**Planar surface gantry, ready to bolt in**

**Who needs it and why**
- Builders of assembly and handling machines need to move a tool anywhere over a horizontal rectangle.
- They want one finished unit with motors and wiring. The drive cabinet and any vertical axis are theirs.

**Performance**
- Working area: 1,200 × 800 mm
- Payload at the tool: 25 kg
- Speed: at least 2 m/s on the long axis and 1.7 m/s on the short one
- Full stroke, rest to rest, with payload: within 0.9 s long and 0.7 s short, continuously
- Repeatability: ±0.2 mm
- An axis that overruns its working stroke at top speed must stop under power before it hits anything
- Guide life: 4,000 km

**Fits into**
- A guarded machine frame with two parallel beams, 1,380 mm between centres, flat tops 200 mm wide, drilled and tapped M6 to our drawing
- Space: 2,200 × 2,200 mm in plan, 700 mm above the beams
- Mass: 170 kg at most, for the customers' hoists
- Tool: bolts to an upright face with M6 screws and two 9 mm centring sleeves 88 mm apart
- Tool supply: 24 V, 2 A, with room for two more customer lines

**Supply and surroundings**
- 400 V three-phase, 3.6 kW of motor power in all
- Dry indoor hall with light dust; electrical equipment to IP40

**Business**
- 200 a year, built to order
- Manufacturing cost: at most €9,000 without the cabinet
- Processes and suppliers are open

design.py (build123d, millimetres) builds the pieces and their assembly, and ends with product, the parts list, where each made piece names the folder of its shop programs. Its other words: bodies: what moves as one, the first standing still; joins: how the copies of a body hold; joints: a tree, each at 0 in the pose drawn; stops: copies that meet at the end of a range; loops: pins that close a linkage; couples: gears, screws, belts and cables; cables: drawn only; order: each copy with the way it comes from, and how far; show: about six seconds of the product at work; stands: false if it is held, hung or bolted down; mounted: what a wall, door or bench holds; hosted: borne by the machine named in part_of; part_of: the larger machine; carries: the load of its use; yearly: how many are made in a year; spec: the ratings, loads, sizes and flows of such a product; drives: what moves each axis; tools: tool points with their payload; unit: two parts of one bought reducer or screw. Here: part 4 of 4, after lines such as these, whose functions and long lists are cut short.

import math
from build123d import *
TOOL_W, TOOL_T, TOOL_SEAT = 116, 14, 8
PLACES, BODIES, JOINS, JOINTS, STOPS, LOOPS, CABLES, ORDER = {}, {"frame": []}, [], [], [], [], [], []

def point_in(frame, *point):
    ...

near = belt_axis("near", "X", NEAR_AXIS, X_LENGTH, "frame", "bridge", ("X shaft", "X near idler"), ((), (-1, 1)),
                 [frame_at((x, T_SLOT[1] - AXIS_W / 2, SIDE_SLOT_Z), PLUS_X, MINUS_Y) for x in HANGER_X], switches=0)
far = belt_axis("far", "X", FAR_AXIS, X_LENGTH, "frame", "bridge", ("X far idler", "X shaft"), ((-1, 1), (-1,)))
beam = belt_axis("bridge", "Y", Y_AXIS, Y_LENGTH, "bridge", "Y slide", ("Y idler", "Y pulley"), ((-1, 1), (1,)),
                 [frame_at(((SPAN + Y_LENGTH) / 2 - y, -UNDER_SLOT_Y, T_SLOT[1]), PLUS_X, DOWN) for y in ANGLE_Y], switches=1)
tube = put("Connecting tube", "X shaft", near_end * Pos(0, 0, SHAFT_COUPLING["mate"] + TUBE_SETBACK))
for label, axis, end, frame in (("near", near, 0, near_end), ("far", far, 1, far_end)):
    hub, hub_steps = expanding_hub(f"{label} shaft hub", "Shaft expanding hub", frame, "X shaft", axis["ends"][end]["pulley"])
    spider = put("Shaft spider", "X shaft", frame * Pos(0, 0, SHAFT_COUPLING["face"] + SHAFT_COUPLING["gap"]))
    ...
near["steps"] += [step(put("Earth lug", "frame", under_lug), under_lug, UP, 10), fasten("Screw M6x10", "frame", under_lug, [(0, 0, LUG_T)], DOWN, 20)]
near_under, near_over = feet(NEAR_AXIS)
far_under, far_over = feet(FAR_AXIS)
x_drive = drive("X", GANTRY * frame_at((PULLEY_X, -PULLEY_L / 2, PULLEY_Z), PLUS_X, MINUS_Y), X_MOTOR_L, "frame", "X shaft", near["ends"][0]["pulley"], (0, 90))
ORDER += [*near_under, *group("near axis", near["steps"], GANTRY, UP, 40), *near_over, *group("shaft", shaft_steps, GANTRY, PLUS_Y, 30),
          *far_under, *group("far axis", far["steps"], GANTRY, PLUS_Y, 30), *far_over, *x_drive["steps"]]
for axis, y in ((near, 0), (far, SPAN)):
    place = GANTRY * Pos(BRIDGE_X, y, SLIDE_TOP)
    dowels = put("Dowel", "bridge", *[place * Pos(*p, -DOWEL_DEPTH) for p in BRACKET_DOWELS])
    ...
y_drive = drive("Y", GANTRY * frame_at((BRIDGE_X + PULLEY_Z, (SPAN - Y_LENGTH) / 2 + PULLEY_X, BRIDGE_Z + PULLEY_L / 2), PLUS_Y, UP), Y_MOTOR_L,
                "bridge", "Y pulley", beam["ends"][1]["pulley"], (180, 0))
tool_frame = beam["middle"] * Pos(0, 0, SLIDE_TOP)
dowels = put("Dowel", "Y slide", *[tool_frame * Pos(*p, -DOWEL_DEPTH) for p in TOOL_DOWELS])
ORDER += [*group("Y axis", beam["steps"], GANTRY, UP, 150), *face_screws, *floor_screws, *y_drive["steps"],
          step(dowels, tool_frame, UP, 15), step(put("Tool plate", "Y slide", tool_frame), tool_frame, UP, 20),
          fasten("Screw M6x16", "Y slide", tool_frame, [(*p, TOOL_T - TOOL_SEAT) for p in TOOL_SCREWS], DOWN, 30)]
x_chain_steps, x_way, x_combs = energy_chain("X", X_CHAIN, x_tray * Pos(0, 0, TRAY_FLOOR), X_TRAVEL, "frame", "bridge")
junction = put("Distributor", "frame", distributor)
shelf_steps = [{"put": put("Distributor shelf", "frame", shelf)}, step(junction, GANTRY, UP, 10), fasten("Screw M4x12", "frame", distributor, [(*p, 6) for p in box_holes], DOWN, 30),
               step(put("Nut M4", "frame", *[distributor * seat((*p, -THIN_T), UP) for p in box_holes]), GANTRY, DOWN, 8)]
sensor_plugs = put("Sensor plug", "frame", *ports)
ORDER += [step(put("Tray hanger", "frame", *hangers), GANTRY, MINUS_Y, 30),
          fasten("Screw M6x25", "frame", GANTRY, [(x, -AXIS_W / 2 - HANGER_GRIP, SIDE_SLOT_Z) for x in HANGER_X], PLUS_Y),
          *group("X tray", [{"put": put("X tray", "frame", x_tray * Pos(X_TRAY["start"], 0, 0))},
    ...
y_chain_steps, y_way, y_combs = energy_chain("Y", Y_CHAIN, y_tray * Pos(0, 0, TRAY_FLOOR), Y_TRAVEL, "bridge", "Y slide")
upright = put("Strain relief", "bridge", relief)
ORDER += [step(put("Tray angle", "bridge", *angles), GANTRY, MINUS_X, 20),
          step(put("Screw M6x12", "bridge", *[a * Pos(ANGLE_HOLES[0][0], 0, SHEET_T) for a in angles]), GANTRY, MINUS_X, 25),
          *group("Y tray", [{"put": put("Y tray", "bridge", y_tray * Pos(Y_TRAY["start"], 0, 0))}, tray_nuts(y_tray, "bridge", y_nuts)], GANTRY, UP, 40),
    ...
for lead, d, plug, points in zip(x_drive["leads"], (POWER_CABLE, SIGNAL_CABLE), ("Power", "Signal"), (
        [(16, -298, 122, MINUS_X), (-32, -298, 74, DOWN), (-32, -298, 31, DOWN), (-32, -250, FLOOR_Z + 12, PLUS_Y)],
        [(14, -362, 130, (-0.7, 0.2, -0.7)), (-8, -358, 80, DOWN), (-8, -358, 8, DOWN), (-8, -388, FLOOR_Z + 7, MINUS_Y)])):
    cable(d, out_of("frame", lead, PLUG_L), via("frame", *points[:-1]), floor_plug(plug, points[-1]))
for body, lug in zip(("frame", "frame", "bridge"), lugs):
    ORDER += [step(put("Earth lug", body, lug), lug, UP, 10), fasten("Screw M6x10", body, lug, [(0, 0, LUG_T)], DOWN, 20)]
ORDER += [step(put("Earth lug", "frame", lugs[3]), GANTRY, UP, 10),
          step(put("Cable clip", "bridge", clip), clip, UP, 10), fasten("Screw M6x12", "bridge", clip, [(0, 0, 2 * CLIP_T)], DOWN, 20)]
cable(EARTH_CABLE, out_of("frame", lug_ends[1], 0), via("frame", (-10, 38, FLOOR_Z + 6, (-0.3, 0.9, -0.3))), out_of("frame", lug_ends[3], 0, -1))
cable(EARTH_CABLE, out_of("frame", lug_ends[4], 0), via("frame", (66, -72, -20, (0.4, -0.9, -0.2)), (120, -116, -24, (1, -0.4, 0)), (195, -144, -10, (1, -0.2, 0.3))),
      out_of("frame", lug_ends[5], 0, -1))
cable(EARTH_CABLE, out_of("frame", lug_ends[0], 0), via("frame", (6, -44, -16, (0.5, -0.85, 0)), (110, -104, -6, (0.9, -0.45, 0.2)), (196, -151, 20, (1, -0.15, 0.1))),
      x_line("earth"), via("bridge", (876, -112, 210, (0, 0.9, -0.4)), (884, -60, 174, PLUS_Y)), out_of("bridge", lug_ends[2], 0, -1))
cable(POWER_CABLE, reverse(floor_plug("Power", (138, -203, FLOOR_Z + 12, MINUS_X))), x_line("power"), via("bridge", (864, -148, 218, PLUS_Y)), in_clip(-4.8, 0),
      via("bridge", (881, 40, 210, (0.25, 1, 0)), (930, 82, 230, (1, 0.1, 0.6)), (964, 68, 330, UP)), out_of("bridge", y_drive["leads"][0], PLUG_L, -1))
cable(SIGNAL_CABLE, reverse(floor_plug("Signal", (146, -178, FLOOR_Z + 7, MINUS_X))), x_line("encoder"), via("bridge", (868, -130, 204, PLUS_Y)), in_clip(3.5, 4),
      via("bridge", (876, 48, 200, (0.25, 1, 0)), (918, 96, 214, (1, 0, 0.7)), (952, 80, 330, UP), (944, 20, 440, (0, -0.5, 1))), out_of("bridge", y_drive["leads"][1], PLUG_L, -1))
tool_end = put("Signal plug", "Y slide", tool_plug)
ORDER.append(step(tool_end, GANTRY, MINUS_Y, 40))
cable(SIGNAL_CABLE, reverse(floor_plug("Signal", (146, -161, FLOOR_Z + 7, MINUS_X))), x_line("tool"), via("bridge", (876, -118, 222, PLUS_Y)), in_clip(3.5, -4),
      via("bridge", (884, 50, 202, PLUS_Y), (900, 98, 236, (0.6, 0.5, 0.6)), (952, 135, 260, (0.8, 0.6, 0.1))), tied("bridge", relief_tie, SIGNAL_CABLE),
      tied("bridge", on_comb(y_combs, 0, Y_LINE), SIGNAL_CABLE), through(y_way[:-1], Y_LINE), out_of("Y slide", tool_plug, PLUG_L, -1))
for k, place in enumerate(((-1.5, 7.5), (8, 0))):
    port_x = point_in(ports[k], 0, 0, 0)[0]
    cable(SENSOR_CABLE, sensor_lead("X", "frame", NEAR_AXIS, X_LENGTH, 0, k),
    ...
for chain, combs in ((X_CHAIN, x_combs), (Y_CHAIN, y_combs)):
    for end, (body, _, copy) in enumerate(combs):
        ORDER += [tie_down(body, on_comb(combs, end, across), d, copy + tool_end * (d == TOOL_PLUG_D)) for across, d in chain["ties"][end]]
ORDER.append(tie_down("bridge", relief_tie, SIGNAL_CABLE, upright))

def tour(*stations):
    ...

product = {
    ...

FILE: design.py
    # Rated: motor torque x ratio x 0.97 at the pulleys' pitch radius. Peak: what the drives' current limits below give.
    # Y is held to its belt's 800 N of feed force. X is ramped with 1100 N, of which the near belt takes 800 at most; only a quick stop
    # takes 1600 N, 1150 on the near belt, whose 12 teeth in mesh bear about 1300 and whose cords bear 3000.
    # Speed: the limits set in the drives; the motors alone would reach 2360 and 1910.
    "drives": [{"joint": "X", "by": x_drive["by"], "rated": 830, "peak": 1600, "speed": 2000, "brake": True},
               {"joint": "Y", "by": y_drive["by"], "rated": 800, "peak": 800, "speed": 1700, "brake": True}],
    "tools": [{"on": "Tool plate-1", "at": point_in(tool_frame, 0, 0, TOOL_T), "payload_kg": 25}],
    # Supply, from the cabinet, which is left out:
    #   400 V three-phase -> 10 A circuit breaker -> X drive, 3.3 A rated (5.7 N m), limited to 6.4 A (11 N m) -> power cable 4 x 1.5 + 4 x 0.5 mm2 -> M23 plug -> X motor
    #   400 V three-phase -> 10 A circuit breaker -> Y drive, limited to the motor's rated 3.4 A (3.3 N m) -> power cable, the same -> X chain -> M23 plug -> Y motor
    #   24 V, 0.5 A each, from the drives' brake outputs -> first pair of each power cable -> X and Y holding brakes
    #   Each winding's PTC -> second pair of its power cable -> its drive, which shuts off when it is hot
    #   5 V, 0.2 A each, from the drives' encoder inputs -> M12 cables (Y: X chain) -> X and Y encoders
    #   24 V, 0.2 A, from the logic supply -> 1 A fuse -> distributor -> M8 leads (Y: X chain) -> four limit switches -> the drives' limit inputs
    #   24 V, 2 A, from the logic supply -> 2 A fuse -> M12 cable -> X chain -> Y chain -> M12 plug for the tool, at the strap
    #   Protective earth -> fourth core of each power cable -> its motor; and 4 mm2 -> near axis, and from there to the X tray and by the X chain to the bridge
    #   The stop button and guards work a two-channel safety relay, which has both drives brake to rest, and 0.3 s later opens their safe torque off and drops the brakes.
    # Cables are drawn as one line each, with all their cores; those from the cabinet to the plugs on the floor and to the distributor are left out
    "cables": CABLES,
    "order": ORDER,
    "show": tour((13, -9), (13, 9), (-13, 9), (0, 0)),
    "carries": [{"on": ["Tool plate-1"], "newtons": 250}],
    "stands": False,
    "mounted": [name for name in BODIES["frame"] if name.startswith(("Foot plate", "Frame screw"))],
    "part_of": "guarded machine frame",
    "spec": {"grams": 138000,   # an estimate: 10.5 kg and 15 kg a metre for each axis, two drives, feet, trays and chains
             "volts": 400, "watts": 3600, "ip": 40},
}
